# Six-axis picking arm with gripper

**Who needs it and why**
- We supply machine builders, who put the arm into their own loading cells. Connecting rods arrive loose in cartons. A camera above finds each rod, and the arm picks, turns and places it.
- Camera, computer and controller cabinet are the builder's.

**Performance**
- Payload 24 kg, tool included, with its centre of mass up to 80 mm ahead of the tool flange and 50 mm off its axis.
- Reach 1,730 mm, from the swivel axis to the wrist centre.
- Speeds from base to flange: 197, 190, 210, 410, 410 and 620°/s.
- The swivel turns 180° each way.
- Repeatability ±0.1 mm.
- The gripper takes rods of up to 0.5 kg with a 22 mm eye from cartons 300 mm deep.

**What it must fit**
- Floor: four M16 anchors on a 335 mm square, and two 12 mm dowels 260 mm apart, on a line 170 mm from the centre.
- Tools: 62 mm pilot, eight M4 on a 56 mm circle, one 4 mm pin.
- Supply: 200 V servo outputs, 24 V, air at 5 bar.
- Customers' tool lines, in a bundle of up to 30 mm, must reach the tool without catching on cartons.
- Mass at most 330 kg with gripper, for the builders' hoists.

**Safety and upkeep**
- A stop or power cut must drop neither the arm nor the rod.
- The three main axes have mechanical end stops that hold the drives' full torque.
- The arm still knows its position after weeks switched off, and after routine upkeep.
- Dusty, oily workshops: IP54.

**Business**
- 1,500 a year.
- Middle of the market: builders compare prices, but a stopped cell costs them more than the arm.

The designer's answer:

## What the load asks of each axis

The worst static case is the arm stretched level, with the load 80 mm ahead of the flange. I allow 48 kg for the lower arm, 28 for the elbow housing, 16 for the forearm and 4 for the wrist, all with their drives. These are estimates.

- Shoulder: (24×1.76 + 48×0.35 + 28×0.89 + 16×1.27 + 4×1.6) × 9.81 ≈ 1,090 N·m.
- Elbow: (24×1.0 + 28×0.13 + 16×0.51 + 4×0.84) × 9.81 ≈ 385 N·m.
- Roll and bend: 24 × 9.81 × √(0.18² + 0.05²) = 44 N·m, and about 2 for the wrist itself. On roll the two wrist motors, 76 mm off its axis, add 2×1.6×9.81×0.076 = 2.4.
- Flange: 24 × 9.81 × 0.05 = 12 N·m.
- The swivel only accelerates, against roughly 200 kg·m², its own rotor included.

## Layout: keep the wrist slim and its middle open

| Choice | Taken | Also weighed | Why that loses |
|---|---|---|---|
| Tool lines | 50 mm passage through roll shaft, fork and flange | Loop outside | A 30 mm bundle bent to five diameters needs 150 mm; the forearm's wider side lies only 96 mm from its axis |
| Wrist motors | Across the forearm, with belts down the fork's legs | On the wrist head | 50 + 2×60 = 170 mm of head; it is now 128 across its flats |
| Large reducers | Cycloidal | Planetary, 3 arcmin | 1,730 × 3/3,438 = 1.5 mm of free play at full reach |
| Lower arm | On one side | Yoke on both sides | The offset adds only (24+28+16+4)×9.81×0.158 = 112 N·m of tilt; a second leg needs another bearing |
| Swivel stop | Sliding dog | Fixed block | Lug and tooth take (28+24)/213 rad = 14° out of the full turn |

The links are 760 mm, then 795 forward and 200 up. With the shoulder 150 ahead of the swivel, reach is 150 + 760 + √(795² + 200²) = 1,730 mm.

## Six drives against six needs

| Axis | Motor and ratio | Rated / peak, N·m | Static need, N·m | Speed at full motor speed |
|---|---|---|---|---|
| Swivel | 1.8 kW, 125 | 1,220 / 3,050 | – | 216°/s |
| Shoulder | 1.8 kW, 125 | 1,220 / 3,050 | 1,090 | 216°/s |
| Elbow | 0.85 kW, 105 | 412 / 1,029 | 385 | 257°/s |
| Roll | 0.4 kW, 80 | 50 / 120 | 48 | 450°/s |
| Bend | 0.4 kW, 80 | 70 / 140 | 46 | 450°/s |
| Flange | 0.4 kW, 32.2 | 30.4 / 60 | 12 | 1,118°/s |

At its peak the swivel gives 3,050/200 = 15 rad/s², so it reaches full speed in about 0.2 s. The cycloidal reducers have their own bearing pairs, which carry the links. With the arm over a corner of the foot, the shoulder's peak torque alone pulls on one floor anchor with at most 3,050/(0.335×1.41) = 6.5 kN.

The roll drive is a 20:1 right-angle gearbox with a 14:56 spur pair beside the hollow shaft. That shaft runs in a crossed-roller bearing of 55×120.

## Two drives round a 50 mm hole

The bend axis has a strain-wave unit in the right ear of the wrist, and a ball bearing of 60×78 carries the left one. A 1:1 belt drives the unit.

For the flange I find no hollow strain-wave unit with a 50 mm bore that is short enough for the head. Its drive is therefore a 54:16 belt, a 24:13 bevel pair and a 62:12 spur pair, 32.2 in all. The spur pinion sits in an eccentric cartridge: two set screws turn it into mesh and lock it, through a hole in the fork. Shims set the bevel pair.

## A gripper that goes down into the carton

A 22 mm stem stands 38 mm off the flange's axis, so the lines can leave through the adapter's 36 mm bore. The fingertips reach 457 − 112 = 345 mm below the adapter. Shut, the fingers enter the rod's eye; then they spread. They push with 66 N each, so at a friction of 0.15 they hold 2×66×0.15 = 20 N. A 0.5 kg rod lifted at 1 g needs 10 N.

Without air the fingers would let go. A piloted non-return valve, built into the gripper's inlet, therefore shuts the air in on the spreading side. At rest the rod weighs 4.9 N, so it stays until the pressure has fallen from 5 bar to about 5×4.9/20 = 1.2 bar.

## Pieces: iron below the elbow, aluminium above

The elbow has 412 − 385 = 27 N·m to spare. Some 5 kg more in the forearm would use it up, and iron weighs 2.6 times as much as aluminium. Below the elbow, iron's stiffness is worth its weight.

At 1,500 a year, patterns and core boxes pay, and die-casting tools for pieces this large do not. Sand casting asks for draft, rounded cores and openings that bring the cores out. Seats, joint faces, pockets and holes are machined.

| Pieces | Material | Process |
|---|---|---|
| Base, motor bases | Cast iron | Sand cast, milled or turned |
| Turret, lower arm | Ductile iron | Cored sand casting, milled |
| Elbow housing, forearm, wrist housing, cast covers | Aluminium A356 | Cast, milled |
| Wrist cap, small pulleys, tool adapter, gripper bracket | Aluminium 6061-T6 | Turned or milled |
| Flange pulley | Aluminium 7075-T6 | Turned, grooved |
| Roll shaft, tool flange, trunnion, clamp and presser rings, cartridge, stem | Steel C45 | Turned, milled or sawn |
| Four spur gears | 16MnCr5 | Turned, hobbed, case-hardened, ground |
| Stop dog, stop blocks, fingers | 42CrMo4 | Milled from pre-hardened bar |
| Lids and plates | Sheet steel DC01 | Laser cut, some bent |
| Motor plates, floor and transport brackets; dog cover | S235; S355 | Laser cut, one bent |
| Shim, pressure ring | Stainless 304 | Laser cut |
| Loop post; wear strip; battery board | 6061-T6; acetal; FR4 | Sawn and drilled; laser cut; etched |

Motors, reducers, bevel pair, bearings, belts, seals, connectors, valves and gripper body are bought. The motors and reducers are special versions with our shafts, bolt rings and, on the bend unit, a pin hole, and the gripper is one with the non-return valve built in, which ties us to their suppliers.

## Cables that roll instead of twisting

In the base the harness lies in a U round the pedestal, and the U rolls as the turret turns. It crosses shoulder and elbow beside the joints, in sleeves. A second U round the roll shaft serves the wrist motors and leaves the passage free. The wrist harness has its own plugs at the elbow, so it can be changed without the arm's harness, once the forearm is off.

Two battery sockets feed the six encoders through diodes: a new pack goes in before the old one comes out.

## Assembly and service

1. Lay the dog and its cover in the base. Lower on the turret with its reducer, then fit the motors.
2. Hang the lower arm on the shoulder. Build the elbow housing on the bench and screw it on.
3. Lay the wrist harness, fit the forearm, and draw in the arm harness.
4. Hold the wrist in the fork, push in the bend reducer, then fit cartridge, flange unit and trunnion, setting each mesh.
5. Fit wrist motors and belts, close the covers, and add the gripper.

Each grease room is filled just before its plugs go in, except the swivel's: it is filled through the connector plate, with its plugs taken out again.

Pairs of reamed holes on the first five axes take a gauge pin for zeroing. Belts and wrist motors are reached by taking off the fork covers. Before a belt change the axis is turned until a 3 mm pin, which comes with the arm, goes through the driven pulley into the strain-wave unit or the trunnion behind it. The holes meet every 4.5° on the bend axis and every 19° on the flange.

## Check against the brief

| Target | Verdict |
|---|---|
| 24 kg at the stated offset | Not shown yet: on estimated masses the elbow needs 385 of 412 N·m, and the roll 48 of 50 without its off-centre casting. Both sums must be redone with the model's masses before release; if one fails, its drive must grow |
| Reach 1,730 mm | Met |
| Six speeds | Met by ratio; cycle times to be tested |
| Swivel 180° each way | Met; the stop acts just under 1° beyond |
| ±0.1 mm | To be tested; an estimated 3 arcmin of flange play is 0.09 mm at 100 mm off its axis. Roll play is 6×14/56 + 2 = 3.5 arcmin, or 0.47 mm at the fingertips with the wrist bent square; where the load's weight doesn't take it up, that misses, and the roll drive needs less play |
| Rod of 0.5 kg, 22 mm eye | Fingers enter, at most 20.6 mm across; grip to be tested |
| Carton 300 mm deep | Met, 345 mm |
| Floor, tool and supply interfaces | Met: 18 mm holes on a 335 mm square, 12 mm ones 260 apart at 170; 62 mm pilot, eight M4 on 56, 4 mm pin; 200 V motors, 24 V brakes and valve, air at 5 bar |
| 30 mm bundle | Passes straight, with 36 mm at the narrowest place, in the adapter. At a square bend, five diameters would carry it 150 − 42 = 108 mm off the forearm's axis, and the fork's end reaches only 60; how far the wrist may bend with it must be worked out, and its bending at the wrist is to be tested |
| 330 kg | Met: 270.5 kg specified; a sum of the pieces gives 297 kg, so the first arm is weighed |
| Nothing drops at a stop or power cut | To be tested: the brakes close by springs, but their holding torque is still to be proved; the unpowered valve keeps the fingers spread, and if the air fails too, the non-return valve at the gripper shuts it in, for a time still to be measured |
| End stops hold full torque | To be tested; the shoulder's urethane pad is loaded most, with 3,050/0.152 = 20 kN on 36×17 mm, or 33 MPa. That squeezes it well past the usual quarter of its thickness, so a larger pad, or steel that takes over, has to be drawn first |
| Position kept | Met for about four weeks switched off in all on one pack, 4 Ah/(6×1 mA) = 667 h, and for a battery change, if a fresh pack goes in first; to be tested for a belt change. One tooth wrong on the bend axis would put the fingertips 457×18/(80×57.3) = 1.8 mm off, so a pin locks the driven pulley of each belt while the motor's brake holds the other. The pin's play lets the pulley turn 0.7° at most, against half a tooth of 3.3°, so the new belt goes onto the same teeth; whether the axis then returns within ±0.1 mm is to be tested. Until then, and after a torn belt, it is zeroed again |
| IP54 | To be tested; the covers' joints first need gaskets or sealant, which aren't in the model yet |
| 1,500 a year | Processes chosen for it |
| Middle price | Not costed |

One more need is missed: the end stops must also halt the loaded arm once from full speed, and they don't. On the swivel that is ½×200×3.44² = 1,180 J. At the 3,050/0.213 = 14.3 kN of the drive's peak it takes 82 mm, and a pad is 30 mm thick. Before release I have to work out for all three axes what yields, how far and at what force, and find the room beside the stops; then each axis is tested so. The model doesn't have such stops yet.

Trade-offs I accept, except the first two, which stay open:

- The end stops don't survive a blow at full speed. Until they are redesigned as above, the controller must brake before them, and after such a blow stop and reducer are renewed.
- If the air fails, the non-return valve holds the rod only until its air has leaked away; how long that takes is to be tested. If a power cut can outlast it, the gripper needs a spring that spreads it. It also keeps the fingers under pressure, so it has to be vented by hand before work on them.
- The gripper's own lines stand 450° of roll and flange together each way, less than the two axes can turn, so the controller must limit their sum.
- A new sealing cap in the wrist's left ear means taking out the pinion cartridge.

design.py (build123d, millimetres) builds the pieces and their assembly, and ends with product, the parts list, where each made piece names the folder of its shop programs. Its other words: bodies: what moves as one, the first standing still; joins: how the copies of a body hold; joints: a tree, each at 0 in the pose drawn; stops: copies that meet at the end of a range; couples: gears, screws, belts and cables; order: each copy with the way it comes from, and how far; show: about six seconds of the product at work; stands: false if it is held, hung or bolted down; mounted: what a wall, door or bench holds; yearly: how many are made in a year; spec: the ratings, loads, sizes and flows of such a product; drives: what moves each axis; tools: tool points with their payload; harnesses: wires and cables with their ends, holds and runs, cut to length. Part 1 of 5:

FILE: design.py
"""Six-axis picking arm with a hollow wrist: 24 kg payload, 1730 mm reach, with a two-finger gripper.

Each link is drawn in its own frame, as it lies with the lower arm upright and the forearm level:
X forward, Y to the robot's left, Z up. Outlines across X are (y, z), across Y (x, z), across Z (x, y).
"""

import math
from functools import cache
from typing import NamedTuple

from build123d import *


CUT, KEEP = Mode.SUBTRACT, Mode.INTERSECT


# ---------------------------------------------------------------- places and patterns

def spot(axis, level, u=0, v=0):
    """The point at a level along an axis, and at u, v across it."""
    return Vector({"X": (level, u, v), "Y": (u, level, v), "Z": (u, v, level)}[axis[-1]])


def sign(side):
    return -1 if side[0] == "-" else 1


def seat(side, level, u=0, v=0, turn=0):
    """A place whose z points to that side and whose y lies along v."""
    z = spot(side, sign(side))
    return Plane(spot(side, level, u, v), x_dir=spot(side, 0, 0, 1).cross(z), z_dir=z).location * Rot(0, 0, turn)


def polar(r, angle, centre=(0, 0)):
    return (centre[0] + r * math.cos(math.radians(angle)), centre[1] + r * math.sin(math.radians(angle)))


def ring(d, count, first=0, centre=(0, 0), group=(0,)):
    """A bolt circle; group: the angles of the holes within each of its count groups."""
    return [polar(d / 2, first + 360 * k / count + a, centre) for k in range(count) for a in group]


def shifted(points, by):
    return [(u + by[0], v + by[1], *rest) for u, v, *rest in points]


def swung(points, angle, centre=(0, 0)):
    """Points or an outline, turned about their origin, which then lies at centre."""
    return [(*polar(v, angle + 90, polar(u, angle, centre)), *rest) for u, v, *rest in points]


def grid(us, vs):
    return [(u, v) for u in us for v in vs]


def rounded(*corners):
    """An outline from its corners (u, v, radius), anticlockwise. An outline is the list of circles (u, v, r)
    that a string is drawn round: r is negative in a hollow, and 0 at a sharp corner."""
    circles = []
    for before, corner, after in zip(corners[-1:] + corners[:-1], corners, corners[1:] + corners[:1]):
        here = complex(*corner[:2])
        come, go = here - complex(*before[:2]), complex(*after[:2]) - here
        turn = math.atan2((go / come).imag, (go / come).real)
        r = math.copysign(corner[2], turn) if len(corner) > 2 else 0
        centre = here + come / abs(come) * r * (1j - math.tan(turn / 2))
        circles.append((centre.real, centre.imag, r))
    return circles


def oblong(u0, u1, v0, v1, r=0):
    return rounded((u0, v0, r), (u1, v0, r), (u1, v1, r), (u0, v1, r))


def centred(width, height, r=0, centre=(0, 0)):
    return oblong(centre[0] - width / 2, centre[0] + width / 2, centre[1] - height / 2, centre[1] + height / 2, r)


# ---------------------------------------------------------------- axes

SHOULDER = (150, 505)  # axis 2: ahead of axis 1, above the floor
ARM_LENGTH, ROLL_RISE, FOREARM_LENGTH, HAND_LENGTH = 760, 200, 795, 100
POSE = {"swivel": -21, "shoulder": 7, "elbow": -60, "roll": 0, "bend": -23, "flange": 0}
RANGE = {"swivel": (-180, 180), "shoulder": (-105, 155), "elbow": (-86, 160), "roll": (-200, 200), "bend": (-150, 150), "flange": (-455, 455)}
ELBOW_AXIS, ROLL_AXIS, BEND_AXIS = (0, ARM_LENGTH), (0, ROLL_RISE), (FOREARM_LENGTH, 0)

BASE = Rot(0, 0, -90)
TURRET = BASE * Rot(0, 0, POSE["swivel"])
ARM = TURRET * Pos(spot("Y", 0, *SHOULDER)) * Rot(0, POSE["shoulder"], 0)
ELBOW = ARM * Pos(0, 0, ARM_LENGTH) * Rot(0, -POSE["elbow"], 0)
FOREARM = ELBOW * Pos(0, 0, ROLL_RISE) * Rot(POSE["roll"], 0, 0)
WRIST = FOREARM * Pos(FOREARM_LENGTH, 0, 0) * Rot(0, -POSE["bend"], 0)
HAND = WRIST * Rot(POSE["flange"], 0, 0)
SHAFT_TURN = 22.5  # the roll shaft is drawn with its loop post on top
SHAFT = FOREARM * Rot(-SHAFT_TURN, 0, 0)
FRAMES = {"base": BASE, "turret": TURRET, "arm": ARM, "elbow": ELBOW, "forearm": FOREARM, "wrist": WRIST, "hand": HAND, "roll shaft": SHAFT,
          "swivel rotor": TURRET, "shoulder rotor": TURRET, "elbow rotor": ELBOW, "bevel shaft": WRIST, "flange pinion": WRIST, "left jaw": HAND, "right jaw": HAND}

DRAFT, LEAD_IN = 1.2, 0.5  # casting draft; chamfer on bores and spigots
PLAY, WIDE_PLAY = 0.04, 0.15  # what comes off a spigot, and off a large cover's spigot
TIGHT, SNUG = 0.02, 0.01  # what comes off the seat of a large bearing, and of a small one
PIN_PLAY = 0.03  # a dowel is pressed into one piece, and slips into the other
EDGE_BREAK = 0.3  # on milled edges that a hand meets
GLAND_WIDE, GLAND_LONG, GLAND_LEAD = 0.8, 1.4, 0.3  # an O-ring's room, in cords: it is squeezed by 20% and fills 70%
PANEL_THICK = 3  # sheet that carries threads or clips
PITCH = {3: 0.5, 4: 0.7, 5: 0.8, 6: 1, 8: 1.25, 10: 1.5, 12: 1.75}
CLEARANCE = {3: 3.4, 4: 4.5, 5: 5.5, 6: 6.6, 8: 9, 10: 11, 12: 13.5}


# ---------------------------------------------------------------- bought drives

class Cycloidal(NamedTuple):
    """A two-stage cycloidal reducer; levels run from its output face toward the motor."""
    carrier: float
    body: float
    flange: float
    spigot: float
    flange_from: float
    flange_to: float
    length: float
    case_holes: tuple
    case_screw: int
    carrier_holes: tuple
    carrier_screw: int
    o_ring: float
    motor_at: float


MAIN = Cycloidal(179, 202, 238, 184, 48, 60, 94, tuple(ring(222, 4, 45, group=(-14, 0, 14))), 8, tuple(ring(150, 3, 30, group=(-27, -9, 9, 27))), 12, 120, 120)
SMALL = Cycloidal(118, 134, 159, 124, 28, 42, 65, tuple(ring(147, 12, 15)), 6, tuple(ring(94, 3, 30, group=(-26, 0, 26))), 10, 66, 147)
MOTOR_SQUARE, MOTOR_PILOT, MOTOR_CIRCLE, MOTOR_FLANGE, MOTOR_SHAFT, MOTOR_SHAFT_LENGTH = 130, 110, 145, 12, 24, 50
MAIN_STATOR, MAIN_BRAKE, ELBOW_STATOR, ELBOW_BRAKE, ENCODER_LENGTH = 111, 40, 42, 18, 44
INPUT_HUB, INPUT_TIP, INPUT_SEAL = 42, 14, (42, 62, 8)
SERVO_SQUARE, SERVO_PILOT, SERVO_CIRCLE, SERVO_FLANGE, SERVO_SHAFT, SERVO_SHAFT_LENGTH = 60, 50, 70, 7, 10, 24
SERVO_STATOR, SERVO_BRAKE, SERVO_LENGTH, SERVO_CAP = 66, 92, 112, 44
POWER_MOUTH, ENCODER_MOUTH, SERVO_MOUTH, SERVO_SOCKET_AT = 74, 56, 30, 102
SEALED_SOCKETS = ((17, 10), (12, -12))  # thread and place of the roll motor's power and encoder sockets
KEY, KEYWAY_TO = 3, 6.4  # DIN 6885 key on a 10 shaft

# ---------------------------------------------------------------- base

FOOT, FOOT_TOP, RELIEF, PAD_REACH = 375, 24, 4, 200
ANCHORS, ANCHOR_HOLE, ANCHOR_SEAT = grid((-167.5, 167.5), (-167.5, 167.5)), 18, FOOT_TOP - 2  # for M16 anchor bolts
DOWELS, DOWEL_HOLE = grid((-130, 130), (170,)), 12
DRUM_FOOT_R, DRUM_TOP_R, DRUM_TOP, CHANNEL_R, BASE_FLOOR = 196, 193, 165, 182, 21
PEDESTAL_R, PEDESTAL_ROOF, SWIVEL_FACE, PEDESTAL_TOP = 104, 120, 137, 142
PEDESTAL_FOOT_R, PEDESTAL_MOUTH_R, PEDESTAL_KNEE = 126, 112, 84  # the pedestal flares toward its foot, and so leads the arm's moment out toward the pads
SWIVEL_SEAL, SWIVEL_SEAL_SEAT, SEAL_TRACK, SEAL_TRACK_FACE = 375, 160.5, (356, 398), 170  # V-ring on the drum, and its track under the turret's disc
GREASE_HOLE, GREASE_BUSH, GREASE_BUSH_AT = 20, (8, 20.4, 12), -92
BOX_REAR, BOX_HALF, BOX_TOP = -312, 146, 140
BOX_PLAN = [(BOX_REAR - 12, 6 - BOX_HALF, 8), (-134, -BOX_HALF - 27, -25), (0, 0, 190), (-134, BOX_HALF + 27, -25), (BOX_REAR - 12, BOX_HALF - 6, 8)]
BOX_MOUTH = oblong(-132, 132, BASE_FLOOR, 126, 12)
TOWER, TOWER_TOP = oblong(BOX_REAR + 1, -260, -75, 123, 8), 204
# The stop dog of axis 1 slides in a channel of the base between two urethane blocks; its tooth stands up through the cover
DOG_X, DOG_FLOOR, RAIL_TOP, DOG_TOP, DOG_TRAVEL, DOG_PLAY = -216, 122, 144, 166, 29, 0.2
DOG_WIDTH, DOG_LENGTH, DOG_TOOTH, DOG_BUFFER, DOG_COVER_TOP = 36, 90, (22, 24), (30, 30, 20, 4), RAIL_TOP + 10
RAIL, RAIL_FACE = oblong(-251, -140, -122, 122, 6), [(-256, -160, 0), (-116, -160, 0), (0, 0, -194.5), (-116, 160, 0), (-256, 160, 0)]
DOG_CHANNEL = centred(DOG_WIDTH, DOG_LENGTH + 2 * (DOG_TRAVEL + DOG_BUFFER[1]), 7, (DOG_X, 0))
DOG, TOOTH = centred(DOG_WIDTH - DOG_PLAY, DOG_LENGTH, 4, (DOG_X, 0)), centred(*DOG_TOOTH, 2, (DOG_X, 0))
DOG_COVER_HALF = [(-185, 78, 5), (-186, 96, -8), (-200, 115, 5), (-245, 115, 5)]
DOG_COVER = [*((x, -y, r) for x, y, r in DOG_COVER_HALF[::-1]), (0, 0, -195), *DOG_COVER_HALF]
DOG_SLOT = centred(DOG_TOOTH[0] + 1, DOG_TOOTH[1] + 2 * DOG_TRAVEL + 16, 3, (DOG_X, 0))
SWIVEL_ZERO, SWIVEL_ZERO_HOLE = (-185, 105), 8  # each of axes 1 to 5 has two reamed holes, which a gauge pin lines up for zeroing
FOOT_PAD = [(169.5, 169.5, 17), (113, 180.5, 6), (113, 148.5, 6), (0, 0, -180), (148.5, 113, 6), (180.5, 113, 6)]
FIXTURE_SEATS, FIXTURE_SEAT = ring(320, 3, 60), (22, RELIEF + 1.5)
FLOOR_CLIP_ANGLE = 148
FLOOR_BRACKET_TOP, FLOOR_BRACKET_HOLES, FLOOR_CLIP_AT = BASE_FLOOR + 5, grid((-286,), (14, 78)), polar(142, FLOOR_CLIP_ANGLE)
FLOOR_BRACKET = [(*point, 9) for point in (FLOOR_CLIP_AT, *FLOOR_BRACKET_HOLES[::-1])]
EARTH_AT, EARTH_PAD, GREASE_LINE = (-286, -34), BASE_FLOOR + 8, 102
PLATE_OUTLINE, PLATE_THICK = oblong(-BOX_HALF, BOX_HALF, RELIEF, BOX_TOP, 4), 4
PLATE_FACE = BOX_REAR - PLATE_THICK
ENCODER_SOCKET, POWER_SOCKET = (113, 67, 52), (53, 67, 72)  # y, z, length of the insert
BASE_USER_SOCKET, BASE_AIR, BASE_GREASE = (-6, 53), (4, 103), (-116, 110)
UNION_HOLE, GROMMET_HOLE, PLUG_WAY = 16.5, 25, 40  # the elbow's way passes the harness's angled M23 plugs, 28 across
SOCKET_BARREL, SOCKET_THREAD, SOCKET_FLANGE, SOCKET_HOLE = 28.6, 31.75, (38, 3), 32.5  # MIL-DTL-5015 shell 20, thread 1 1/4 inch, mounted from behind
SOCKET_FRONT, SOCKET_BACK = 19, 14  # from the face of its flange
UNION_THREAD, UNION_NUT = 16, 4  # M16x1
PIPE_THREAD, PIPE_PITCH, PIPE_LENGTH = 16.66, 1.337, 9  # ISO 7 pipe thread 3/8, drawn without its taper
FITTING_HIGH, ELBOW_REACH = 12, 20
PANEL_REACH = 14  # how far air unions stand to each side of their plate
SOCKET_HOLES = grid((-14.7, 14.7), (-14.7, 14.7))  # MIL-DTL-5015 flange, shell 20
SOCKET_SCREWS = SOCKET_HOLES[1:3]
BLANK_AT, BATTERY_AT, BOARD_AT = (-55, 97), (-82, 42), (-58, 97)
PLATE_WINDOWS, BLANK_COVER = [centred(38, 26, 3, BLANK_AT), centred(76, 44, 4, BATTERY_AT)], centred(60, 43, 2, BLANK_AT)
BATTERY_COVER = rounded((-132, 9, 2), (-29, 9, 3), (-29, 68, 3), (-102, 68, 4), (-102, 96, 3), (-142, 96, 3), (-142, 24, 2), (-132, 18, 2))
BOARD_SIZE, BOARD_HOLES, STANDOFF = (80, 48, 1.6), grid((-35, 35), (-19, 19)), 12

# ---------------------------------------------------------------- turret

DISC_R, DISC_BOTTOM, DISC_TOP, STEP_R, STEP_TOP, DECK = 229, 168, 190, 192, 222, 290
TURRET_LEFT, TURRET_RIGHT, SIDE_FACE_ENDS, SIDE_PAD_ENDS, SIDE_PAD_FOOT = 135, -252, (-116, 123), (0, 118), 236
TURRET_PLAN = [(0, 0, 188), (128, 123, 12), (-72, -12, 147), (-108, -236, 16), (110, -238, 14), (139, -150, -15)]
TROUGH = [(-86, 111, 10), (-72, -12, 133), (-107, -222, 8), (-101, -238, -6), (-95, -270, 0), (108, -270, 0), (98, -130, 10), (-60, -60, -60), (-60, 42, -60)]
TROUGH_FLOOR, LEDGE, LOOP_ROOF = 226, 211, 212
TROUGH_SLOT = rounded((-160, 78, 12), (-174, 40, 30), (-172, -40, 30), (-150, -88, 14), (-126, -70, 8), (-130, 20, 40), (-121.5, 44, 20), (-121.5, 78, 10))
CLIP_SHELF, SHELF_TOP = swung(oblong(122, 144, -10, 10, 6), 160), DISC_BOTTOM + 10  # under the slot, so that its clip is closed from above
TURRET_GROMMET, COVER_SEAM = (-160, 20), 0.2  # the trough's two covers meet at the split grommet of the motor leads
TROUGH_SEAM = [(-108, COVER_SEAM, 0), (-147.4, COVER_SEAM, 0), (TURRET_GROMMET[0], 0, -GROMMET_HOLE / 2), (-172.6, COVER_SEAM, 0), (-213.6, COVER_SEAM, 0)]
RAMP_FROM, RAMP_ANGLE, RAMP_LENGTH, RAMP_SIDES = 1, 34, 54, (TURRET_RIGHT + COVER_SEAM, -108)  # the cover's end is bent up, and shields the sleeve
# A wall shuts the trough, with a split grommet round the sleeve; the open pocket ahead of it drains past the disc
WALL_GROMMET, POCKET_DRAIN, POCKET_DRAIN_HOLE = (-15.5, 252), (60, -238), 12
WELL_R, WELL_FLOOR, WELL_WALL = 104, 232, 13  # the open well in which the swivel motor stands
WELL_DRAIN = (0, WELL_FLOOR + 0.5 + POCKET_DRAIN_HOLE / 2)  # at the well's floor, behind the drain window
TROUGH_WALL = rounded((-31, -275), (0, -275), (0, -200, 6), (-10, -190, 6), (-10, -110), (-20, -110), (-20, -190, 6), (-31, -200, 6))
TROUGH_LID = [(-56, 127, 6), (-72, -12, 145), *((x, TURRET_GROMMET[1] + y, r) for x, y, r in TROUGH_SEAM[::-1]), (-48, 40, -60), (-56, 107, 6)]
SIDE_COVER = rounded((-114, 212, 4), (122, 212, 4), (122, 292, 6), (52, 326, 14), (2, 292, 20), (-114, 292, 4))
UPRIGHT = [(-80, 280, 0), (186, 280, 0), (*SHOULDER, 134)]
UPRIGHT_FACE, UPRIGHT_BACK, RING_BACK, SHOULDER_FACE = -105, -86, -56, -158
COWL_SLANT = ((TURRET_LEFT - 3, 292), (-62, 632))  # y, z at the foot and at the top of its slanted edge
COWL_CONE = ((185, 280), (372, 645))  # r, z
# A rib closes the cowl toward the swivel motor. It braces the ring, and its top sweeps up into the ring's back
COWL_RIB_SIDES, COWL_RIB_TOP, COWL_RIB_ROOT, COWL_RIB_SWEEP = (107, 116), 380, 405, 60
COWL_RIB = rounded((UPRIGHT_BACK - 2, DECK - 2), (124, DECK - 2), (72, COWL_RIB_TOP), (RING_BACK + 20, COWL_RIB_TOP, COWL_RIB_SWEEP),
                   (RING_BACK, COWL_RIB_ROOT), (UPRIGHT_BACK - 2, COWL_RIB_ROOT))
LUG_RIB, LUG_RIB_FROM, LUG_RIB_ARC = rounded((140, -120, 4), (152, -120, 4), (154, UPRIGHT_FACE + 1), (138, UPRIGHT_FACE + 1)), 210, 70  # backs both stop lugs of axis 2
MOTOR_BASE_FLANGE = 6
CASE_SEAT = MAIN.flange_to + MOTOR_BASE_FLANGE
SIDE_PAD, BRACKET_THICK, BRACKET_RADIUS, BRACKET_FRONT = TURRET_LEFT + 2, 10, 12, 20
BRACKET_CORNERS = [(176, 394, 12), (72, 394, 6), (72, 370, 6), (104, 370, 6)]
BRACKET_EYE, BRACKET_FOOT = (152, 368, 24), (-48, 104, 176)  # y, z, d; rear x, right y, left y
# The folded arm is hoisted on two slings: one at the bracket, one at an M12 eyebolt on top of the shoulder, on the other side of its centre of mass
EYEBOLT_AT, EYEBOLT_SEAT, EYEBOLT_BOSS = (SHOULDER[0] + 13.5, -68), 641, 38  # between two case screws
SIDE_PLUG, SIDE_PLUG_HOLE, SWIVEL_LUG_BOTTOM = (-83, 270), 18, 156
BASE_PIN, BASE_PIN_R = (0, 6, 12), 111  # clocks each motor base in the turret
SWIVEL_PIN, SHOULDER_PIN = polar(BASE_PIN_R, 90), polar(BASE_PIN_R, 45, SHOULDER)

# ---------------------------------------------------------------- lower arm

# z, rear x, front x, outer y, inner y, edge radius
ARM_ROWS = [(0, -110, 110, -174, -130, 12), (60, -105, 102, -188, -130, 12), (120, -101, 83, -212, -134, 12), (180, -100, 62, -238, -148, 12),
            (240, -100, 46, -257, -155, 12), (300, -101, 37, -258, -155, 12), (360, -101, 34, -258, -155, 12), (420, -101, 33, -258, -155, 12),
            (480, -100, 33, -257, -155, 12), (540, -96, 35, -234, -151, 12), (600, -88, 40, -197, -139, 12), (660, -80, 53, -164, -121, 12),
            (720, -76, 68, -144, -110, 12), (770, -74, 74, -142, -109, 12)]
ARM_ROOM_R = 4  # keeps the corners of the box as thin as its walls
ARM_ROOM_ROWS = [(*row, ARM_ROOM_R) for row in ((200, -86, 38, -192, -165), (280, -89, 27, -200, -165), (360, -89, 22, -200, -165), (440, -89, 21, -200, -165),
                                                (520, -85, 22, -199, -163), (585, -76, 25, -174, -152))]
ARM_CHANNEL = [(0, 0, 100), (615, 370, -600), (415, 520, -400), (*ELBOW_AXIS, 66), (-266, 700, -200), (217, 480, 300), (-143, 78, -60)]
ARM_CHANNEL_FLOOR = rounded((-270, -130), (-177, -130), (-177, 118, 20), (-210, 205, 40), (-210, 530, 60), (-136, 690, 20), (-136, 860), (-270, 860))
ARM_FACE, CHANNEL_FLOOR, ARM_INNER = -255, -210, -155
LOWER_HUB, UPPER_HUB = (122, -182, -120), (85, -146, -106)  # r, outer y, inner y
ELBOW_FACE = -112
ARM_RECESSES = (108, 56)  # grease rooms under the shoulder and elbow carriers
CORE_HOLES, CORE_HOLE, CORE_WALL = [(-35, 300), (-35, 436)], 55, 11
ARM_COVER = rounded((-95, 243, 6), (37, 250, 6), (28, 330, 200), (28, 540, 6), (-95, 547, 6))
WEAR_STRIP, WEAR_STRIP_THICK = oblong(-63, -4, 514, 534, 3), 8  # keeps the harness off the cover's edge

# The arm carries a steel block for each of axes 2 and 3, sunk in a pocket, with a urethane pad on both flanks.
# The pads meet cast lugs on the turret and on the elbow housing a little past both ends of the range
BLOCK_LENGTH, BLOCK_WIDTH, BLOCK_SINK, BLOCK_HIGH, PAD_SIZE, OVERRUN, ZERO_HOLE = 60, 26, 12, 22, (44, 12, 20), 1.5, 6
BLOCK, BLOCK_HOLES, PAD_FACE = centred(BLOCK_LENGTH, BLOCK_WIDTH, 7), grid((-17, 17), (0,)), BLOCK_WIDTH / 2 + PAD_SIZE[1]


class Stop(NamedTuple):
    """Where a block lies on the arm: its distance and angle from an axis, and the face that it is sunk in."""
    axis: tuple
    r: float
    angle: float
    face: float

    def lay(self, outline):
        return swung(shifted(outline, (self.r, 0)), self.angle, self.axis)


SHOULDER_STOP, ELBOW_STOP = Stop((0, 0), 156, 90, -130), Stop(ELBOW_AXIS, 115, -112, -87)


def stop_lugs(joint, stop, centre, inner, outers, thick):
    """The outlines of the lugs that a block meets at the low and the high end of its joint."""
    return [swung(oblong(inner, outer, *sorted((side * PAD_FACE, side * (PAD_FACE + thick))), 3), stop.angle - end + side * OVERRUN, centre)
            for end, side, outer in zip(RANGE[joint], (1, -1), outers)]


SHOULDER_LUGS, ELBOW_LUGS = stop_lugs("shoulder", SHOULDER_STOP, SHOULDER, 129, (176, 170), 44), stop_lugs("elbow", ELBOW_STOP, (0, 0), 80, (116, 116), 34)
ELBOW_LUG_ROOT, ELBOW_ZEROED_AT = -46, 45
SHOULDER_ZERO, ELBOW_ZERO = polar(SHOULDER_STOP.r, SHOULDER_STOP.angle, SHOULDER), polar(ELBOW_STOP.r, ELBOW_STOP.angle - ELBOW_ZEROED_AT)

# ---------------------------------------------------------------- elbow housing

NECK = [(0, 0, 102), (284, 132, 10), (284, 180, 10), (156, 180, 10), (136, 124, -10), (56, 124, -40), (-102, 74, 10)]
NECK_RIGHT, NECK_LEFT, ELBOW_CASE_FACE, ELBOW_MOTOR_FACE = -62, 32, ELBOW_FACE + SMALL.flange_to, ELBOW_FACE + SMALL.motor_at
ROLL_R, ROLL_REAR, ROLL_FRONT = 79, 140, 300
GEAR_ROOM, ROLL_BEARING, ROLL_SEAT, PARTITION, CHAMBER_R = 134, (55, 120, 15), 183, 200, 71
ROLL_SEAL, TAIL_SEAL, FACE_SEAL, FACE_SEAL_AT = (80, 95, 8), (55, 68, 8), 150, ROLL_FRONT - 2
ROLL_WAY, ROLL_SEAL_AT, ROLL_CIRCLES = 85, ROLL_SEAT + 8.5, (65, 105)  # RU85: eight M5 threads in its inner ring, eight counterbores in its outer
SIDE_BOX = rounded((143, 70, 24), (218, 70, 24), (240, 112, 20), (291, 122, 30), (291, 275, 30), (143, 275, 24))
SIDE_BOX_FACE, DOME_TOP = -150, -195
DOME, DOME_DRAFT, DOME_EDGE = rounded((156, 118, 36), (270, 128, 45), (277, 259, 45), (156, 259, 40)), 12, 22
SNOUT, SNOUT_ANGLE = (140, 113), 41  # the harness's way into the dome
ENTRY_SQUARE, ENTRY_FROM, ENTRY_TO = 42, 26, 45  # the split grommet that shuts it and grips the sleeve
ENTRY_Y, ENTRY = SIDE_BOX_FACE - ENTRY_SQUARE / 2, oblong(ENTRY_FROM, ENTRY_TO, -ENTRY_SQUARE / 2, ENTRY_SQUARE / 2, 5)
WALL_ENTRY = (WALL_GROMMET[0] - (ENTRY_FROM + ENTRY_TO) / 2, WALL_GROMMET[1])  # the trough's wall takes the same grommet
ROLL_ZERO, DRUM_PAD_FACE, CHAMBER_BOSS = (69, 48), 82, PARTITION + 5
NECK_ROOM = rounded((110, 8, 8), (139, 8, 8), (210, 73, 8), (192, 92, 8), (110, 92, 8))
NECK_POCKET, NECK_POCKET_SIDES = rounded((100, 16), (100, 76), (42, 76, 6)), (-36, 20)  # cores out the corner over the barrel, short of the stop lug's root
CHAMBER_WAY = rounded((204, 226, 8), (276, 226, 8), (276, 260, 16), (204, 260, 8))  # from the side box to the cable chamber; it cores out the corner between them
USER_PLATE = rounded((100, -2, 6), (143, -2, 6), (224, 72, 8), (196, 102, 8), (100, 102, 6))
USER_SOCKET, USER_AIR, SPARE_AIR, USER_FACE = (146, 57), (128, 24), (184, 69), ELBOW_MOTOR_FACE + PANEL_THICK
TOP_PADS, TOP_PAD_FACE, BARREL_PAD = (165, 232), 282, 85
BARREL_PAD_ENDS, BARREL_PAD_SIDE, CASE_FACE_R, MOTOR_FACE_R = (-68, 14), -38, 80.5, 81
ELBOW_GROMMET = (-112, 122)
GEAR_COVER = [(*ROLL_AXIS, ROLL_R), (-72, 254, 9), (-72, 146, 9)]
GEAR_COVER_FACE, ROLL_MOTOR_X, ROLL_MOTOR_FACE, GEARBOX_NOSE = 124, 88, -79, 26
GEAR_COVER_BACK, GEAR_COVER_RIM, GEAR_COVER_RECESS = ROLL_REAR + 4, ROLL_REAR + 6.5, 118
ACCESSORY_PLATE, ACCESSORY_THICK, ACCESSORY_SKIRT = (116, 280, -66, 54), PANEL_THICK, 264
VALVE = (96, 226, 54, 76, 264, 298)


class Gear(NamedTuple):
    module: float
    teeth: int
    shift: float
    start: float
    end: float

    @property
    def tip(self):
        return self.module * (self.teeth / 2 + 1 + self.shift)


class Bevel(NamedTuple):
    """One gear of a straight bevel pair at right angles."""
    module: float
    teeth: int
    mate: int
    shift: float


# Each spur pinion is set toward its gear until 0.02 of play is left, 2 minutes of arc at the axis; the bevel pair is set by shims.
BACKLASH, MESH_SETTING = 0.03, 0.05  # what comes off each tooth, and off the centre distance
ROLL_GEAR, ROLL_PINION = Gear(1.5, 56, -0.3, 150, 166), Gear(1.5, 14, 0.3, 148, 166)
FLANGE_GEAR, FLANGE_PINION = Gear(1.25, 62, -0.4, 49, 64), Gear(1.25, 12, 0.4, 47, 64)
ROLL_PINION_AXIS = (MESH_SETTING - ROLL_GEAR.module * (ROLL_GEAR.teeth + ROLL_PINION.teeth) / 2, ROLL_RISE)
FLANGE_PINION_AXIS = (FLANGE_GEAR.module * (FLANGE_GEAR.teeth + FLANGE_PINION.teeth) / 2 - MESH_SETTING, 0)
BEVEL_PINION, BEVEL_WHEEL = Bevel(1.5, 13, 24, 0.3), Bevel(1.5, 24, 13, -0.3)
BEVEL_FACE, BEVEL_BACKLASH, SHIM_D, SHIM = 7, 0.01, 13, 0.3
# The gearbox of axis 4: a bevel pinion whose flatted shank is bonded into the motor's shaft, a wheel behind it on the sun's shaft, and ahead of it
# a planetary stage of module 0.5 (sun 12, three planets 36, ring 84), whose carrier runs in a 6805 and takes the roll pinion's shank
GEARBOX_PINION, GEARBOX_WHEEL, GEARBOX_SHANK = Bevel(1, 16, 40, 0.3), Bevel(1, 40, 16, -0.3), (8, 3.3, 18)  # the shank's d, flat and length
SUN_D, RING_D, PLANETS, SUN_SHAFT, GEARBOX_BACK = 6, 42, (98.5, 108.5), (10, 59, 77), -26
ROLL_SHANK, ROLL_SHANK_FROM, GEARBOX_HUB, CARRIER_FRONT = 16, 109, (25, 109, 121), 113.5
NOSE_BEARING, NOSE_END, NOSE_HOLE = (ROLL_SHANK, 22, 16), 145, GEARBOX_NOSE + 0.3  # HK1616
ROLL_KEY, ROLL_KEY_FLOOR, ROLL_KEY_ENDS = 5, 5, (112.5, 119.5)  # DIN 6885 A 5x5x12

# ---------------------------------------------------------------- forearm

PASSAGE, ROOT, SHAFT_END, ROOT_WALL, ROOT_R, ROOT_SEATS = 50, 302, 306, 318, 76, 76
FORK_RIGHT, FORK_LEFT, FORK_GAP, RIGHT_COVER, LEFT_COVER, COVER_WALL = -78, 82, 66, -86, 96, 4
FORK_SIDE = [(314, -12, 8), (372, -12, 8), (492, -212, -220), (FOREARM_LENGTH + 3, 0, 59.5), (476, -280, 400), (358, 90, 30), (316, 72, 10)]
FORK_CHIN = rounded((ROOT - 6, -80), (322, -80), (385, -22, 150), (440, 0), (440, 80), (ROOT - 6, 80))
COVER_INSET, RIM_INSET, COVER_RELIEF = 1.7, 11.5, 1.5
# x, right y, left y, bottom z, top z, radius
TUNNEL_ROWS = [(ROOT_WALL + 2, -39, 39, -39, 39, 38), (350, -46, 46, -44, 39, 38), (410, -FORK_GAP, FORK_GAP, -70, 39, 30), (520, -FORK_GAP, FORK_GAP, -90, 39, 30),
               (560, -FORK_GAP, FORK_GAP, -100, 54, 40), (606, -FORK_GAP, FORK_GAP, -110, 90, 54), (690, -FORK_GAP, FORK_GAP, -120, 104, 58)]
FORK_NOTCH = [(645, 0, 42), (715, 40, 106), (900, -FORK_GAP, 0), (900, FORK_GAP, 0), (715, -40, 106)]
FLANGE_MOTOR, BEND_MOTOR = (391, 76), (469, 76)  # for belts of 1000 and 770
BEND_PAD, FLANGE_PAD, MOTOR_PLATE_THICK, PLATE_SCREW_X, PLATE_SCREW_Z = -56, 67, 5, 39, 13
MOTOR_PLATE = rounded((-47, -19, 4), (-31, -30, 6), (31, -30, 6), (47, -19, 4), (47, 19, 4), (31, 30, 6), (-31, 30, 6), (-47, 19, 4))
MOTOR_PAD = rounded((-51, -21, 9), (-34, -32, 9), (34, -32, 9), (51, -21, 9), (51, 21, 9), (34, 32, 9), (-34, 32, 9), (-51, 21, 9))
RIGHT_FLOOR, LEFT_FLOOR, BEND_SEAT, BEND_BOSS, TRUNNION_BOSS = -70, 73, -66, -58, 77
ROOT_SLOT = oblong(-34, 8, 46, 62, 7)
POST_FROM, POST_END, POST_WIDTH, POST_FOOT, POST_TOP = 252, 288, 12, 39.5, 53.5  # holds the turning end of the cable loop of axis 4
POST = oblong(POST_FROM, POST_END, -POST_WIDTH / 2, POST_WIDTH / 2)
ROOT_PIN, ROOT_PIN_AT, ROOT_PIN_FLOOR = (0, 10, 16), polar(ROLL_CIRCLES[0] / 2, -90), SHAFT_END - 9  # clocks the forearm on the roll shaft
BEND_BOSS_R, BEND_ZERO, SMALL_ZERO_HOLE = 57, polar(54, 40), 4
FORK_BOSSES, FORK_BOSS_TOP, FORK_PAD = grid((627,), (-62, 62)), 99, oblong(526, 560, -4, 8, 2)
TOOLING_HOLES, TOOLING_HOLE = [(331, 56), (540, 66)], 8  # for the fitted bolts of the milling fixture, under the covers
BELT_PITCH, BELT_WIDTH, BELT_BACK, PULLEY_WIDTH = 5, 9, 1.7, 9.5  # HTD 5M
GROOVE_R, GROOVE_DEPTH, GROOVE_MOUTH, TIP_R = 1.6, 2.16, 4.2, 0.48  # ISO 13050 H5M groove
BEND_TEETH, MOTOR_TEETH, FLANGE_TEETH, BEND_BELT_AT, FLANGE_BELT_AT = 20, 16, 54, -72, 80.5
LOCK_HOLE, BEND_LOCK = 3.1, polar(10, 99)  # a 3 mm pin through each driven pulley locks it while its belt is changed
BELT_RELIEF = [(*centre, 20) for centre in (BEND_MOTOR, BEND_AXIS)]  # milled in the right cover along the belt and over its pulleys
LEFT_RELIEFS = [(91, BEND_AXIS), (24, FLANGE_MOTOR)]  # milled in the left cover over what turns
END_WASHER, WHEEL_WASHER, SPRING_WASHER = (4.3, 12, 1), (4.3, 12, 1.6), (4.3, 9, 1)  # DIN 9021, DIN 7349, DIN 6796
# The flange pulley is drawn onto a keyed 1:10 taper, which holds 13 N m by friction against a peak of 6.3
TAPER, TAPER_FROM, PULLEY_HUB = 0.1, 83, (83.2, 89.6)
BEVEL_SHAFT_END = PULLEY_HUB[1] - 0.5

# ---------------------------------------------------------------- wrist

EAR_R, EAR_RIGHT, EAR_LEFT, SLOT_END, SLOT_R = 50, -56, 62, 38, 16
HEAD_R, HEAD_FLAT, LUGS_FROM, HEAD_FRONT, CAP_FRONT, LUG = 67.5, 64, 66, 88.5, 94.5, 49
BEND_FLANGE, BEND_BODY, BEND_OUTPUT, BEND_PILOT, BEND_OUTPUT_FACE = 98, 80, 64, 18, -35  # size 25 strain-wave unit
BEND_RECESS, EAR_POCKET, HEAD_RELIEF = BEND_FLANGE + 1, BEND_BODY + 3, 2 * BEND_BOSS_R + 4
EAR_BORE, EAR_WAY, EAR_LIP, EAR_RECESS = 44, 42, PASSAGE / 2 + 1, -30.5  # the bevel room's cap lies on the lip
# Four dowels back the screws' grip on axis 5, at 47 MPa for the reducer's peak; a steel ring spreads the screws' load on the casting
BEND_PIN, BEND_PIN_OUT, PRESSURE_RING = (0, 6, 16), 6, (BEND_PILOT + 1, EAR_WAY - 0.4, 2)
BEND_PIN_R, BEND_PIN_ANGLES = 26.5, range(45, 360, 90)
BEND_PINS = [polar(BEND_PIN_R, angle) for angle in BEND_PIN_ANGLES]
BEND_PIN_FLOOR = BEND_OUTPUT_FACE + BEND_PIN_OUT + 0.5
# The pilot alone centres the housing; the dowels lie in radial slots
BEND_SLOT_R, BEND_SLOT_TRAVEL = BEND_PIN[1] / 2 + PIN_PLAY, 0.5
BEND_SLOTS = [swung([(BEND_PIN_R + out * BEND_SLOT_TRAVEL, 0, BEND_SLOT_R) for out in (-1, 1)], angle) for angle in BEND_PIN_ANGLES]
TRUNNION_FLANGE, TRUNNION_NOSE, TRUNNION_CIRCLE, TRUNNION_FROM, TRUNNION_SEAT, TRUNNION_END = 64, 32, 53, 56, 61, 82.6
FORK_BEARING, FORK_BEARING_AT, BEVEL_BEARING_AT, BEVEL_SEAL = (60, 78, 10), 66.5, 65.5, (10, 19, 4)  # 6812: the trunnion's screws lie inside its bore
TRUNNION_SOLE, TRUNNION_BACK = TRUNNION_SEAT + SHIM, FORK_BEARING_AT + FORK_BEARING[2]
FLANGE_BEARING, FLANGE_BEARING_AT, INNER_SHOULDER, BEARING_SHOULDER = (70, 100, 13), 71, 79, 92  # RB7013
HEAD_BORE, WRIST_ROOM, WRIST_FLOOR = 120, 84, 46
PINION_BEARING, NEEDLE_BEARING, THRUST_BEARING, PINION_BEARING_AT = (10, 22, 6), (12, 19, 12), (10, 26, 12), 26  # 6900, NK12/12, 3000
NEEDLE_FRONT, NEEDLE_LIP = WRIST_FLOOR - 1.5, 14  # the needle bearing lies between this lip and the ball bearing
# The flange pinion runs off centre in its cartridge, which spring washers hold down. With the gears in mesh, two set screws
# turn it by its ears from outside, 0.06 each way; tightened against each other, they lock it and take up its play
CARTRIDGE_D, CARTRIDGE_AXIS, CARTRIDGE_SEAT, CARTRIDGE_FLOOR = 26, (FLANGE_PINION_AXIS[0], -0.5), WRIST_FLOOR - 5, PINION_BEARING_AT - 0.1
CARTRIDGE_EARS = [polar(18.5, a, CARTRIDGE_AXIS) for a in (104, -104)]
CARTRIDGE_SLOTS = [[(*polar(18.5, a + swing, CARTRIDGE_AXIS), CLEARANCE[4] / 2) for swing in (-7, 7)] for a in (104, -104)]
EAR_FLANK, SETTING_POINTS = 4, grid(((CARTRIDGE_SEAT + WRIST_FLOOR) / 2,), (-19.5, 19.5))
CARTRIDGE_HALVES = [[*shifted([(EAR_FLANK + 4, side * 15.3, -4), (EAR_FLANK - 2, side * 22.5, 2)], CARTRIDGE_AXIS), (*ear, 6.5)][::side] for ear, side in zip(CARTRIDGE_EARS, (1, -1))]
CARTRIDGE_FLANGE = [circle for half in CARTRIDGE_HALVES for circle in ((*CARTRIDGE_AXIS, CARTRIDGE_D / 2 + 0.1), *half)]
CARTRIDGE_POCKET = [*shifted([(0.5, -19, 8), (0, 0, CARTRIDGE_D / 2 + 0.6), (0.5, 19, 8)], CARTRIDGE_AXIS), *((*ear, 9.2) for ear in CARTRIDGE_EARS)]
KEY_HOLE = polar(math.hypot(*SETTING_POINTS[0]), 120, BEND_AXIS)  # axis 5 brings each set screw behind this hole in the fork
WHEEL_FACE, PINION_TAIL, WHEEL_FLAT, WHEEL_HUB, WHEEL_WAY = 8.5, 11, 4, 17, 19
FLANGE_SEAL, SLEEVE_SEAL, FLANGE_GEAR_CIRCLE, GEAR_PHASE = (100, 114, 6), (54, 59, 4), 62, 180 / FLANGE_GEAR.teeth
GEAR_PIN, GEAR_PINS, GEAR_PIN_FLOOR = (0, 4, 24), ring(FLANGE_GEAR_CIRCLE, 2, GEAR_PHASE + 30), 80
GEAR_PIN_HOLES = swung(GEAR_PINS, -GEAR_PHASE)
CIRCLIP, CIRCLIP_GROOVE = (22, 27.2, 1.2), BEVEL_BEARING_AT - 1.3  # DIN 472 for a 26 bore
SHAFT_CIRCLIP = (9.6, 13.2, 1)  # DIN 471 for a 10 shaft
# The cap lies flat on the housing and holds the flange bearing in a 10 wall. The outer ring stands proud, so that its presser ring cannot bottom
CAP_BACK, PRESSER_BACK = FLANGE_BEARING_AT + 0.3, FLANGE_BEARING_AT - 6.5
PORT_PADS = [(oblong(48, 68, 40, 63.5, 3), -44), (oblong(48, 68, -58, -36, 3), 56)]  # outline, and the y at which each ends
TOOL_PILOT, TOOL_FACE, TOOL_PIN = 62, HAND_LENGTH - 5, (0, 28)
CAP_MARK, FLANGE_MARK, MARK_D, MARK_DEPTH = (0, 60.5), (0, 47), 3, 0.5  # they line up at the zero of axis 6

# ---------------------------------------------------------------- gripper, measured from the wrist centre

ADAPTER_D, ADAPTER_FRONT, ADAPTER_BORE = 100, 112, 36
STEM_D, STEM_AXIS, STEM_FROM, STEM_TO = 22, (-38, 0), 109, 302
STEM_PIN, STEM_PIN_D, STEM_PIN_DEPTH = polar(7.5, 90, STEM_AXIS), 3, 4.2  # a dowel at each end keeps the stem from turning
CRANK = rounded((282, -52, 2), (366, -52, 2), (366, 20, 2), (338, 20, 4), (322, 0, 12), (282, -24, 2))
CRANK_HALF, CRANK_TOP, GRIPPER_FROM, GRIPPER_TO, GRIPPER_Y = 15, 282, 366, 404, -8
# The fingers stand spread, 28 across. Shut, they are 18 across and enter the 22 eye of a connecting rod.
JAW_END, FINGER_END, JAW_GAP, JAW_STROKE, FINGER_THICK, FINGER_LEAD = 410, 457, 1, 5, 8.5, 3
FINGER = rounded((0, -14), (4, -14), (4, -5, 2.6), (FINGER_END - JAW_END, -4, 2), (FINGER_END - JAW_END, 4, 2), (4, 5, 2.6), (4, 14), (0, 14))
GRIPPER_PORTS = {name: (GRIPPER_Y + 6 - 11 * k, -20.5) for k, name in enumerate(("opens", "closes", "switches"))}
GRIPPER_PINS = grid((GRIPPER_Y + 3,), (-8, 8))
HOLD_VALVE, HOLD_VALVE_Z = oblong(GRIPPER_FROM, GRIPPER_FROM + 26, -18.5, 15.5, 2), (-15, -25.5)  # keeps the fingers spread if the air fails; no deeper than the socket beside it
FINGER_HOLES = grid((FINGER_THICK / 2,), (-10.5, 10.5))
JAW_HOLES = [(y + JAW_GAP / 2, z) for y, z in FINGER_HOLES]


# ---------------------------------------------------------------- O-rings on spigots

class Gland(NamedTuple):
    spigot: float
    ring: float
    cord: float

    @property
    def d(self):
        return self.spigot + 2 * GLAND_WIDE * self.cord

    @property
    def depth(self):
        return GLAND_LONG * self.cord


CASE_GLAND, SPIGOT_GLAND = Gland(MAIN.spigot, 183.5, 2), Gland(SMALL.spigot, 123.5, 2)
COVER_GLAND, NOSE_RING, NOSE_RECESS = Gland(GEAR_ROOM - WIDE_PLAY, 133.5, 2), (27, 1.5), 30.6  # the gearbox's ring is squeezed between faces, so that it can be shifted
TRUNNION_GLAND, CAP_GLAND = Gland(EAR_BORE - PLAY, 43.5, 1.5), Gland(HEAD_BORE - 2 * PLAY, 119.5, 1.5)


# ---------------------------------------------------------------- screws and cable clips

class Screws(NamedTuple):
    """A set of like screws: they come from side, their heads bear at level, and they clamp a thickness of grip."""
    body: str
    side: str
    level: float
    points: list
    size: int
    length: float
    grip: float
    standard: str = "ISO4762"

    @property
    def face(self):
        return self.level - sign(self.side) * self.grip

    @property
    def thread(self):
        return math.ceil(self.length - self.grip + 1.6 * PITCH[self.size])

    @property
    def drilled(self):
        return self.thread + 2 * PITCH[self.size]


class Clip(NamedTuple):
    """A cushioned P-clip: the bundle that it holds, the face that it lies on, its screw, and the way to its loop."""
    body: str
    bundle: float
    side: str
    level: float
    point: tuple
    turn: float

    @property
    def place(self):
        return FRAMES[self.body] * seat(self.side, self.level, *self.point, self.turn)


TRUNK, TOOL_CONDUIT, SLEEVE, WRIST_SLEEVE, BRANCH = 24, 22, 18, 10, 9
CLIP_BAND, CLIP_TAB, CLIP_REACH = 1.5, 2, 8
CLIPS = {
    "Floor clip": Clip("base", TRUNK, "+Z", FLOOR_BRACKET_TOP, FLOOR_CLIP_AT, FLOOR_CLIP_ANGLE),
    "Roof clip": Clip("turret", TRUNK, "+Z", SHELF_TOP, polar(137, 160), 160),
    "Turret clip": Clip("turret", SLEEVE, "+Y", TURRET_RIGHT, (60, 310), 195),
    "Lower clip": Clip("arm", SLEEVE, "-Y", CHANNEL_FLOOR, (-44, 280), 0),
    "Upper clip": Clip("arm", SLEEVE, "-Y", CHANNEL_FLOOR, (-44, 500), 0),
    "Barrel clip": Clip("elbow", BRANCH, "+Z", BARREL_PAD, (-40, -15), -90),
    "Chamber clip": Clip("elbow", WRIST_SLEEVE, "+X", CHAMBER_BOSS, polar(49, 112.5, ROLL_AXIS), 112.5),
    "Conduit clip": Clip("elbow", TOOL_CONDUIT, "+Z", TOP_PAD_FACE + ACCESSORY_THICK, (121, 24), 160),
    "Loop clip": Clip("elbow", TOOL_CONDUIT, "+Y", USER_FACE, (117.5, 64), -6),
    "Root clip": Clip("roll shaft", WRIST_SLEEVE, "+X", POST_END, (0, 46.5), 90),
}


def plate_points(motor):
    return grid((motor[0] - PLATE_SCREW_X, motor[0] + PLATE_SCREW_X), (motor[1] - PLATE_SCREW_Z, motor[1] + PLATE_SCREW_Z))


def socket_points(y, z, length):
    return grid((y,), (z - length / 2 - 8, z + length / 2 + 8))


# Cap screws are of class 12.9 and button heads of 10.9. All, and the set screws, go in with thread locker, which is not drawn
SCREWS = {
    "Swivel carrier screw": Screws("base", "-Z", PEDESTAL_ROOF, MAIN.carrier_holes, 12, 35, 17),
    "Connector plate screw": Screws("base", "-X", PLATE_FACE, grid((-138, -10, 138), (11, 133)), 5, 12, PLATE_THICK),
    "Tower lid screw": Screws("base", "+Z", TOWER_TOP + 2, grid((-302, -270), (-65, 113)), 5, 12, 2, "ISO7380"),
    "Battery cover screw": Screws("base", "-X", PLATE_FACE - 1.5, [(-35, 26), (-35, 62), (-108, 90), (-127, 38)], 4, 6, 1.5, "ISO7380"),
    "Battery screw": Screws("base", "-X", PLATE_FACE - 1.5, shifted([(-22, 0), (22, 0)], BATTERY_AT), 3, 5, 1.5, "ISO7380"),
    "Blank cover screw": Screws("base", "-X", PLATE_FACE - 1.5, shifted(grid((-25, 25), (-16, 16)), BLANK_AT), 4, 6, 1.5, "ISO7380"),
    "Socket screw": Screws("base", "-X", PLATE_FACE - 4, socket_points(*ENCODER_SOCKET) + socket_points(*POWER_SOCKET), 3, 8, 4),
    "Base socket screw": Screws("base", "-X", PLATE_FACE, shifted(SOCKET_SCREWS, BASE_USER_SOCKET), 3, 8, PLATE_THICK, "ISO7380"),
    "Board screw": Screws("base", "+X", PLATE_FACE + STANDOFF + BOARD_SIZE[2], shifted(BOARD_HOLES, BOARD_AT), 3, 8, BOARD_SIZE[2]),
    "Earth screw": Screws("base", "+Z", EARTH_PAD, [EARTH_AT], 5, 10, 0),
    "Screen screw": Screws("base", "-X", PLATE_FACE, [(93, 26), (12, 26)], 4, 6, 0, "ISO7380"),  # for the screens of the controller's cables
    "Dog cover screw": Screws("base", "+Z", DOG_COVER_TOP - 3.5, grid((-241.5,), (-70, -22, 22, 70)) + grid((-218,), (-112, 112)) + grid((-190,), (-74, 74)), 6, 16, 6.5, "ISO7380"),
    "Floor bracket screw": Screws("base", "+Z", FLOOR_BRACKET_TOP, FLOOR_BRACKET_HOLES, 6, 20, FLOOR_BRACKET_TOP - BASE_FLOOR),
    "Swivel case screw": Screws("turret", "-Z", SWIVEL_FACE + MAIN.flange_from, MAIN.case_holes, 8, 35, 18),

    "Swivel motor screw": Screws("turret", "+Z", SWIVEL_FACE + MAIN.motor_at + MOTOR_FLANGE, ring(MOTOR_CIRCLE, 4), 8, 25, MOTOR_FLANGE),
    "Swivel draw screw": Screws("swivel rotor", "-Z", SWIVEL_FACE + INPUT_TIP, [(0, 0)], 6, 70, 56),
    "Shoulder case screw": Screws("turret", "-Y", SHOULDER_FACE + MAIN.flange_from, swung(MAIN.case_holes, 45, SHOULDER), 8, 35, 18),
    "Shoulder motor screw": Screws("turret", "+Y", SHOULDER_FACE + MAIN.motor_at + MOTOR_FLANGE, ring(MOTOR_CIRCLE, 4, 45, SHOULDER), 8, 25, MOTOR_FLANGE),
    "Shoulder draw screw": Screws("shoulder rotor", "-Y", SHOULDER_FACE + INPUT_TIP, [SHOULDER], 6, 70, 56),
    "Trough cover screw": Screws("turret", "+Z", DECK + 2, [*(polar(139, a, (-72, -12)) for a in (170, 205)), (-110, -241), (-15, -202), (-15, -115)], 5, 10, 2),
    "Trough lid screw": Screws("turret", "+Z", DECK + 2, [(-60, 126), *(polar(139, a, (-72, -12)) for a in (125, 162))], 5, 10, 2),
    "Side cover screw": Screws("turret", "-Y", TURRET_RIGHT - PANEL_THICK, [(-105, 262), (-100, 218.5), (18, 218.5), (106, 218.5), (115, 276), (WALL_GROMMET[0], 281.5)], 5, 12, PANEL_THICK),
    "Bracket screw": Screws("turret", "+Z", DECK + BRACKET_THICK, grid((-36, -14), (120,)), 10, 30, BRACKET_THICK),
    "Shoulder carrier screw": Screws("arm", "-Y", SHOULDER_FACE - 17, MAIN.carrier_holes, 12, 35, 17),
    "Elbow carrier screw": Screws("arm", "-Y", ELBOW_FACE - 22, shifted(SMALL.carrier_holes, ELBOW_AXIS), 10, 35, 22),
    "Arm cover screw": Screws("arm", "-Y", ARM_FACE - 2, [(-89, 262), (30, 268), (-89, 468), (21, 468)], 5, 12, 2),
    "Wear strip screw": Screws("arm", "-Y", ARM_FACE - 2, [(-55, 526), (-12, 522)], 4, 10, 2, "ISO7380"),
    "Shoulder buffer screw": Screws("arm", "+Y", SHOULDER_STOP.face + 11, SHOULDER_STOP.lay(BLOCK_HOLES), 10, 40, BLOCK_SINK + 11),
    "Elbow buffer screw": Screws("arm", "+Y", ELBOW_STOP.face + 11, ELBOW_STOP.lay(BLOCK_HOLES), 10, 40, BLOCK_SINK + 11),
    "Elbow case screw": Screws("elbow", "-Y", ELBOW_FACE + SMALL.flange_from, SMALL.case_holes, 6, 30, 14),
    "Elbow motor screw": Screws("elbow", "+Y", ELBOW_MOTOR_FACE + MOTOR_FLANGE, ring(MOTOR_CIRCLE, 4, 45), 8, 25, MOTOR_FLANGE),
    "Elbow draw screw": Screws("elbow rotor", "-Y", ELBOW_FACE + INPUT_TIP, [(0, 0)], 6, 100, 83),
    "Roll bearing screw": Screws("elbow", "-X", ROLL_SEAT - 9.5, ring(ROLL_CIRCLES[1], 8, 0, ROLL_AXIS), 5, 20, 9.5),
    "Gear cover screw": Screws("elbow", "-X", GEAR_COVER_FACE + 6, [polar(73, a, ROLL_AXIS) for a in (0, 52, 104, 156, 204, 256, 308)], 5, 20, 10),
    "Gearbox screw": Screws("elbow", "-X", GEAR_COVER_FACE - 8, grid((-57, -37), (ROLL_RISE - 54, ROLL_RISE + 54)), 5, 16, 8),
    "Roll motor screw": Screws("elbow", "-Y", ROLL_MOTOR_FACE - SERVO_FLANGE, ring(SERVO_CIRCLE, 4, 45, (ROLL_MOTOR_X, ROLL_RISE)), 4, 12, SERVO_FLANGE),
    "Dome screw": Screws("elbow", "-Y", SIDE_BOX_FACE - 5, [(150.5, 240), (217, 267.5), (283.5, 240), (283.5, 155), (200, 77.5), (165, 78)], 4, 12, 5),
    "User plate screw": Screws("elbow", "+Y", USER_FACE, [(106, 4), (114, 97), (208, 82), (148, 9.5)], 4, 10, PANEL_THICK, "ISO7380"),
    "Elbow socket screw": Screws("elbow", "+Y", USER_FACE, swung(SOCKET_SCREWS, -45, USER_SOCKET), 3, 6, PANEL_THICK, "ISO7380"),
    "Accessory screw": Screws("elbow", "+Z", TOP_PAD_FACE + ACCESSORY_THICK, grid(TOP_PADS, (-56, 36)), 5, 10, ACCESSORY_THICK, "ISO7380"),
    "Valve screw": Screws("elbow", "+Y", VALVE[3], [(182, 270), (212, 270)], 3, 25, 22),
    "Roll gear screw": Screws("forearm", "-X", ROLL_GEAR.start, ring(ROLL_CIRCLES[0], 8), 5, 25, 18),
    "Roll shaft screw": Screws("roll shaft", "+X", ROLL_SEAT + 43, ring(ROLL_CIRCLES[0], 8, SHAFT_TURN), 5, 50, 43),
    "Loop post screw": Screws("roll shaft", "+Z", POST_FOOT + 9, grid((258, 269), (0,)), 4, 16, 9),
    "Root screw": Screws("forearm", "+X", ROOT_WALL, ring(63, 8, 22.5), 6, 25, 12),
    "Bend case screw": Screws("forearm", "-Y", BEND_SEAT - 4, ring(90, 12, -13, BEND_AXIS), 4, 12, 4),
    "Bend plate screw": Screws("forearm", "-Y", BEND_PAD - MOTOR_PLATE_THICK, plate_points(BEND_MOTOR), 4, 12, MOTOR_PLATE_THICK),
    "Flange plate screw": Screws("forearm", "+Y", FLANGE_PAD + MOTOR_PLATE_THICK, plate_points(FLANGE_MOTOR), 4, 12, MOTOR_PLATE_THICK),
    "Bend motor screw": Screws("forearm", "+Y", BEND_PAD + SERVO_FLANGE, ring(SERVO_CIRCLE, 4, 45, BEND_MOTOR), 4, 12, SERVO_FLANGE),
    "Flange motor screw": Screws("forearm", "-Y", FLANGE_PAD - SERVO_FLANGE, ring(SERVO_CIRCLE, 4, 45, FLANGE_MOTOR), 4, 12, SERVO_FLANGE),
    "Bend output screw": Screws("wrist", "+Y", EAR_RECESS + PRESSURE_RING[2], ring(32, 10)[1:], 5, 16, EAR_RECESS + PRESSURE_RING[2] - BEND_OUTPUT_FACE, "ISO7380"),  # none behind the pinion's tail
    "Pulley screw": Screws("bevel shaft", "+Y", PULLEY_HUB[1] + END_WASHER[2], [(0, 0)], 4, 8, PULLEY_HUB[1] + END_WASHER[2] - BEVEL_SHAFT_END, "ISO7380"),
    "Key hole screw": Screws("forearm", "+Y", TRUNNION_BOSS - 1, [KEY_HOLE], 5, 8, 0, "ISO7380"),
    "Trunnion screw": Screws("wrist", "+Y", TRUNNION_BACK, ring(TRUNNION_CIRCLE, 6, 30), 3, 25, TRUNNION_BACK - TRUNNION_SEAT),
    "Cartridge screw": Screws("wrist", "+X", WRIST_FLOOR + SPRING_WASHER[2], CARTRIDGE_EARS, 4, 16, WRIST_FLOOR + SPRING_WASHER[2] - CARTRIDGE_SEAT),
    "Wheel screw": Screws("flange pinion", "-X", WHEEL_FACE - WHEEL_WASHER[2], [FLANGE_PINION_AXIS], 4, 12, PINION_TAIL - WHEEL_FACE + WHEEL_WASHER[2]),
    "Wrist cap screw": Screws("wrist", "+X", HEAD_FRONT + 3.5, grid((-LUG, LUG), (-LUG, LUG)), 5, 16, 3.5, "ISO7380"),
    "Presser screw": Screws("wrist", "-X", PRESSER_BACK + 3, ring(110, 12, 15), 3, 12, CAP_BACK - PRESSER_BACK - 3),
    "Flange gear screw": Screws("hand", "-X", FLANGE_GEAR.start, ring(FLANGE_GEAR_CIRCLE, 6, GEAR_PHASE), 4, 30, FLANGE_BEARING_AT + 0.2 - FLANGE_GEAR.start, "ISO7380"),
    "Adapter screw": Screws("hand", "+X", HAND_LENGTH + 6, ring(56, 8, 22.5), 4, 12, 6),
    "Stem screw": Screws("hand", "-X", STEM_FROM - 6, [STEM_AXIS], 6, 20, 6),
    "Crank screw": Screws("hand", "+X", STEM_TO + 26, [STEM_AXIS], 6, 40, 26),
    "Gripper screw": Screws("hand", "-X", GRIPPER_FROM - 18, [(GRIPPER_Y - 9, 0), (GRIPPER_Y + 15, 0)], 5, 25, 18),
    "Left finger screw": Screws("left jaw", "+X", JAW_END + 4, [(GRIPPER_Y + JAW_STROKE + y, z) for y, z in JAW_HOLES], 3, 8, 4),
    "Right finger screw": Screws("right jaw", "+X", JAW_END + 4, [(GRIPPER_Y - JAW_STROKE - y, z) for y, z in JAW_HOLES], 3, 8, 4),
}
COVER_POINTS = [(313.5, 20), (335, 98), (372, 112.5), (435, 112.5), (530, 109), (609, 93), (690, 76), (768, 59.5), polar(55.5, 5, BEND_AXIS),
                polar(55, -38, BEND_AXIS), (742, -40), (654, -18), (565, 4), (475, 15), (380, -10)]
SCREWS["Right cover screw"] = Screws("forearm", "-Y", FORK_RIGHT - 4, COVER_POINTS, 4, 10, 4)
SCREWS["Left cover screw"] = Screws("forearm", "+Y", FORK_LEFT + 4, COVER_POINTS, 4, 10, 4)
TOOL_CLIPS, SIDE_CLIPS = ("Loop clip", "Conduit clip"), ("Turret clip",)  # on sheet, with lock nuts
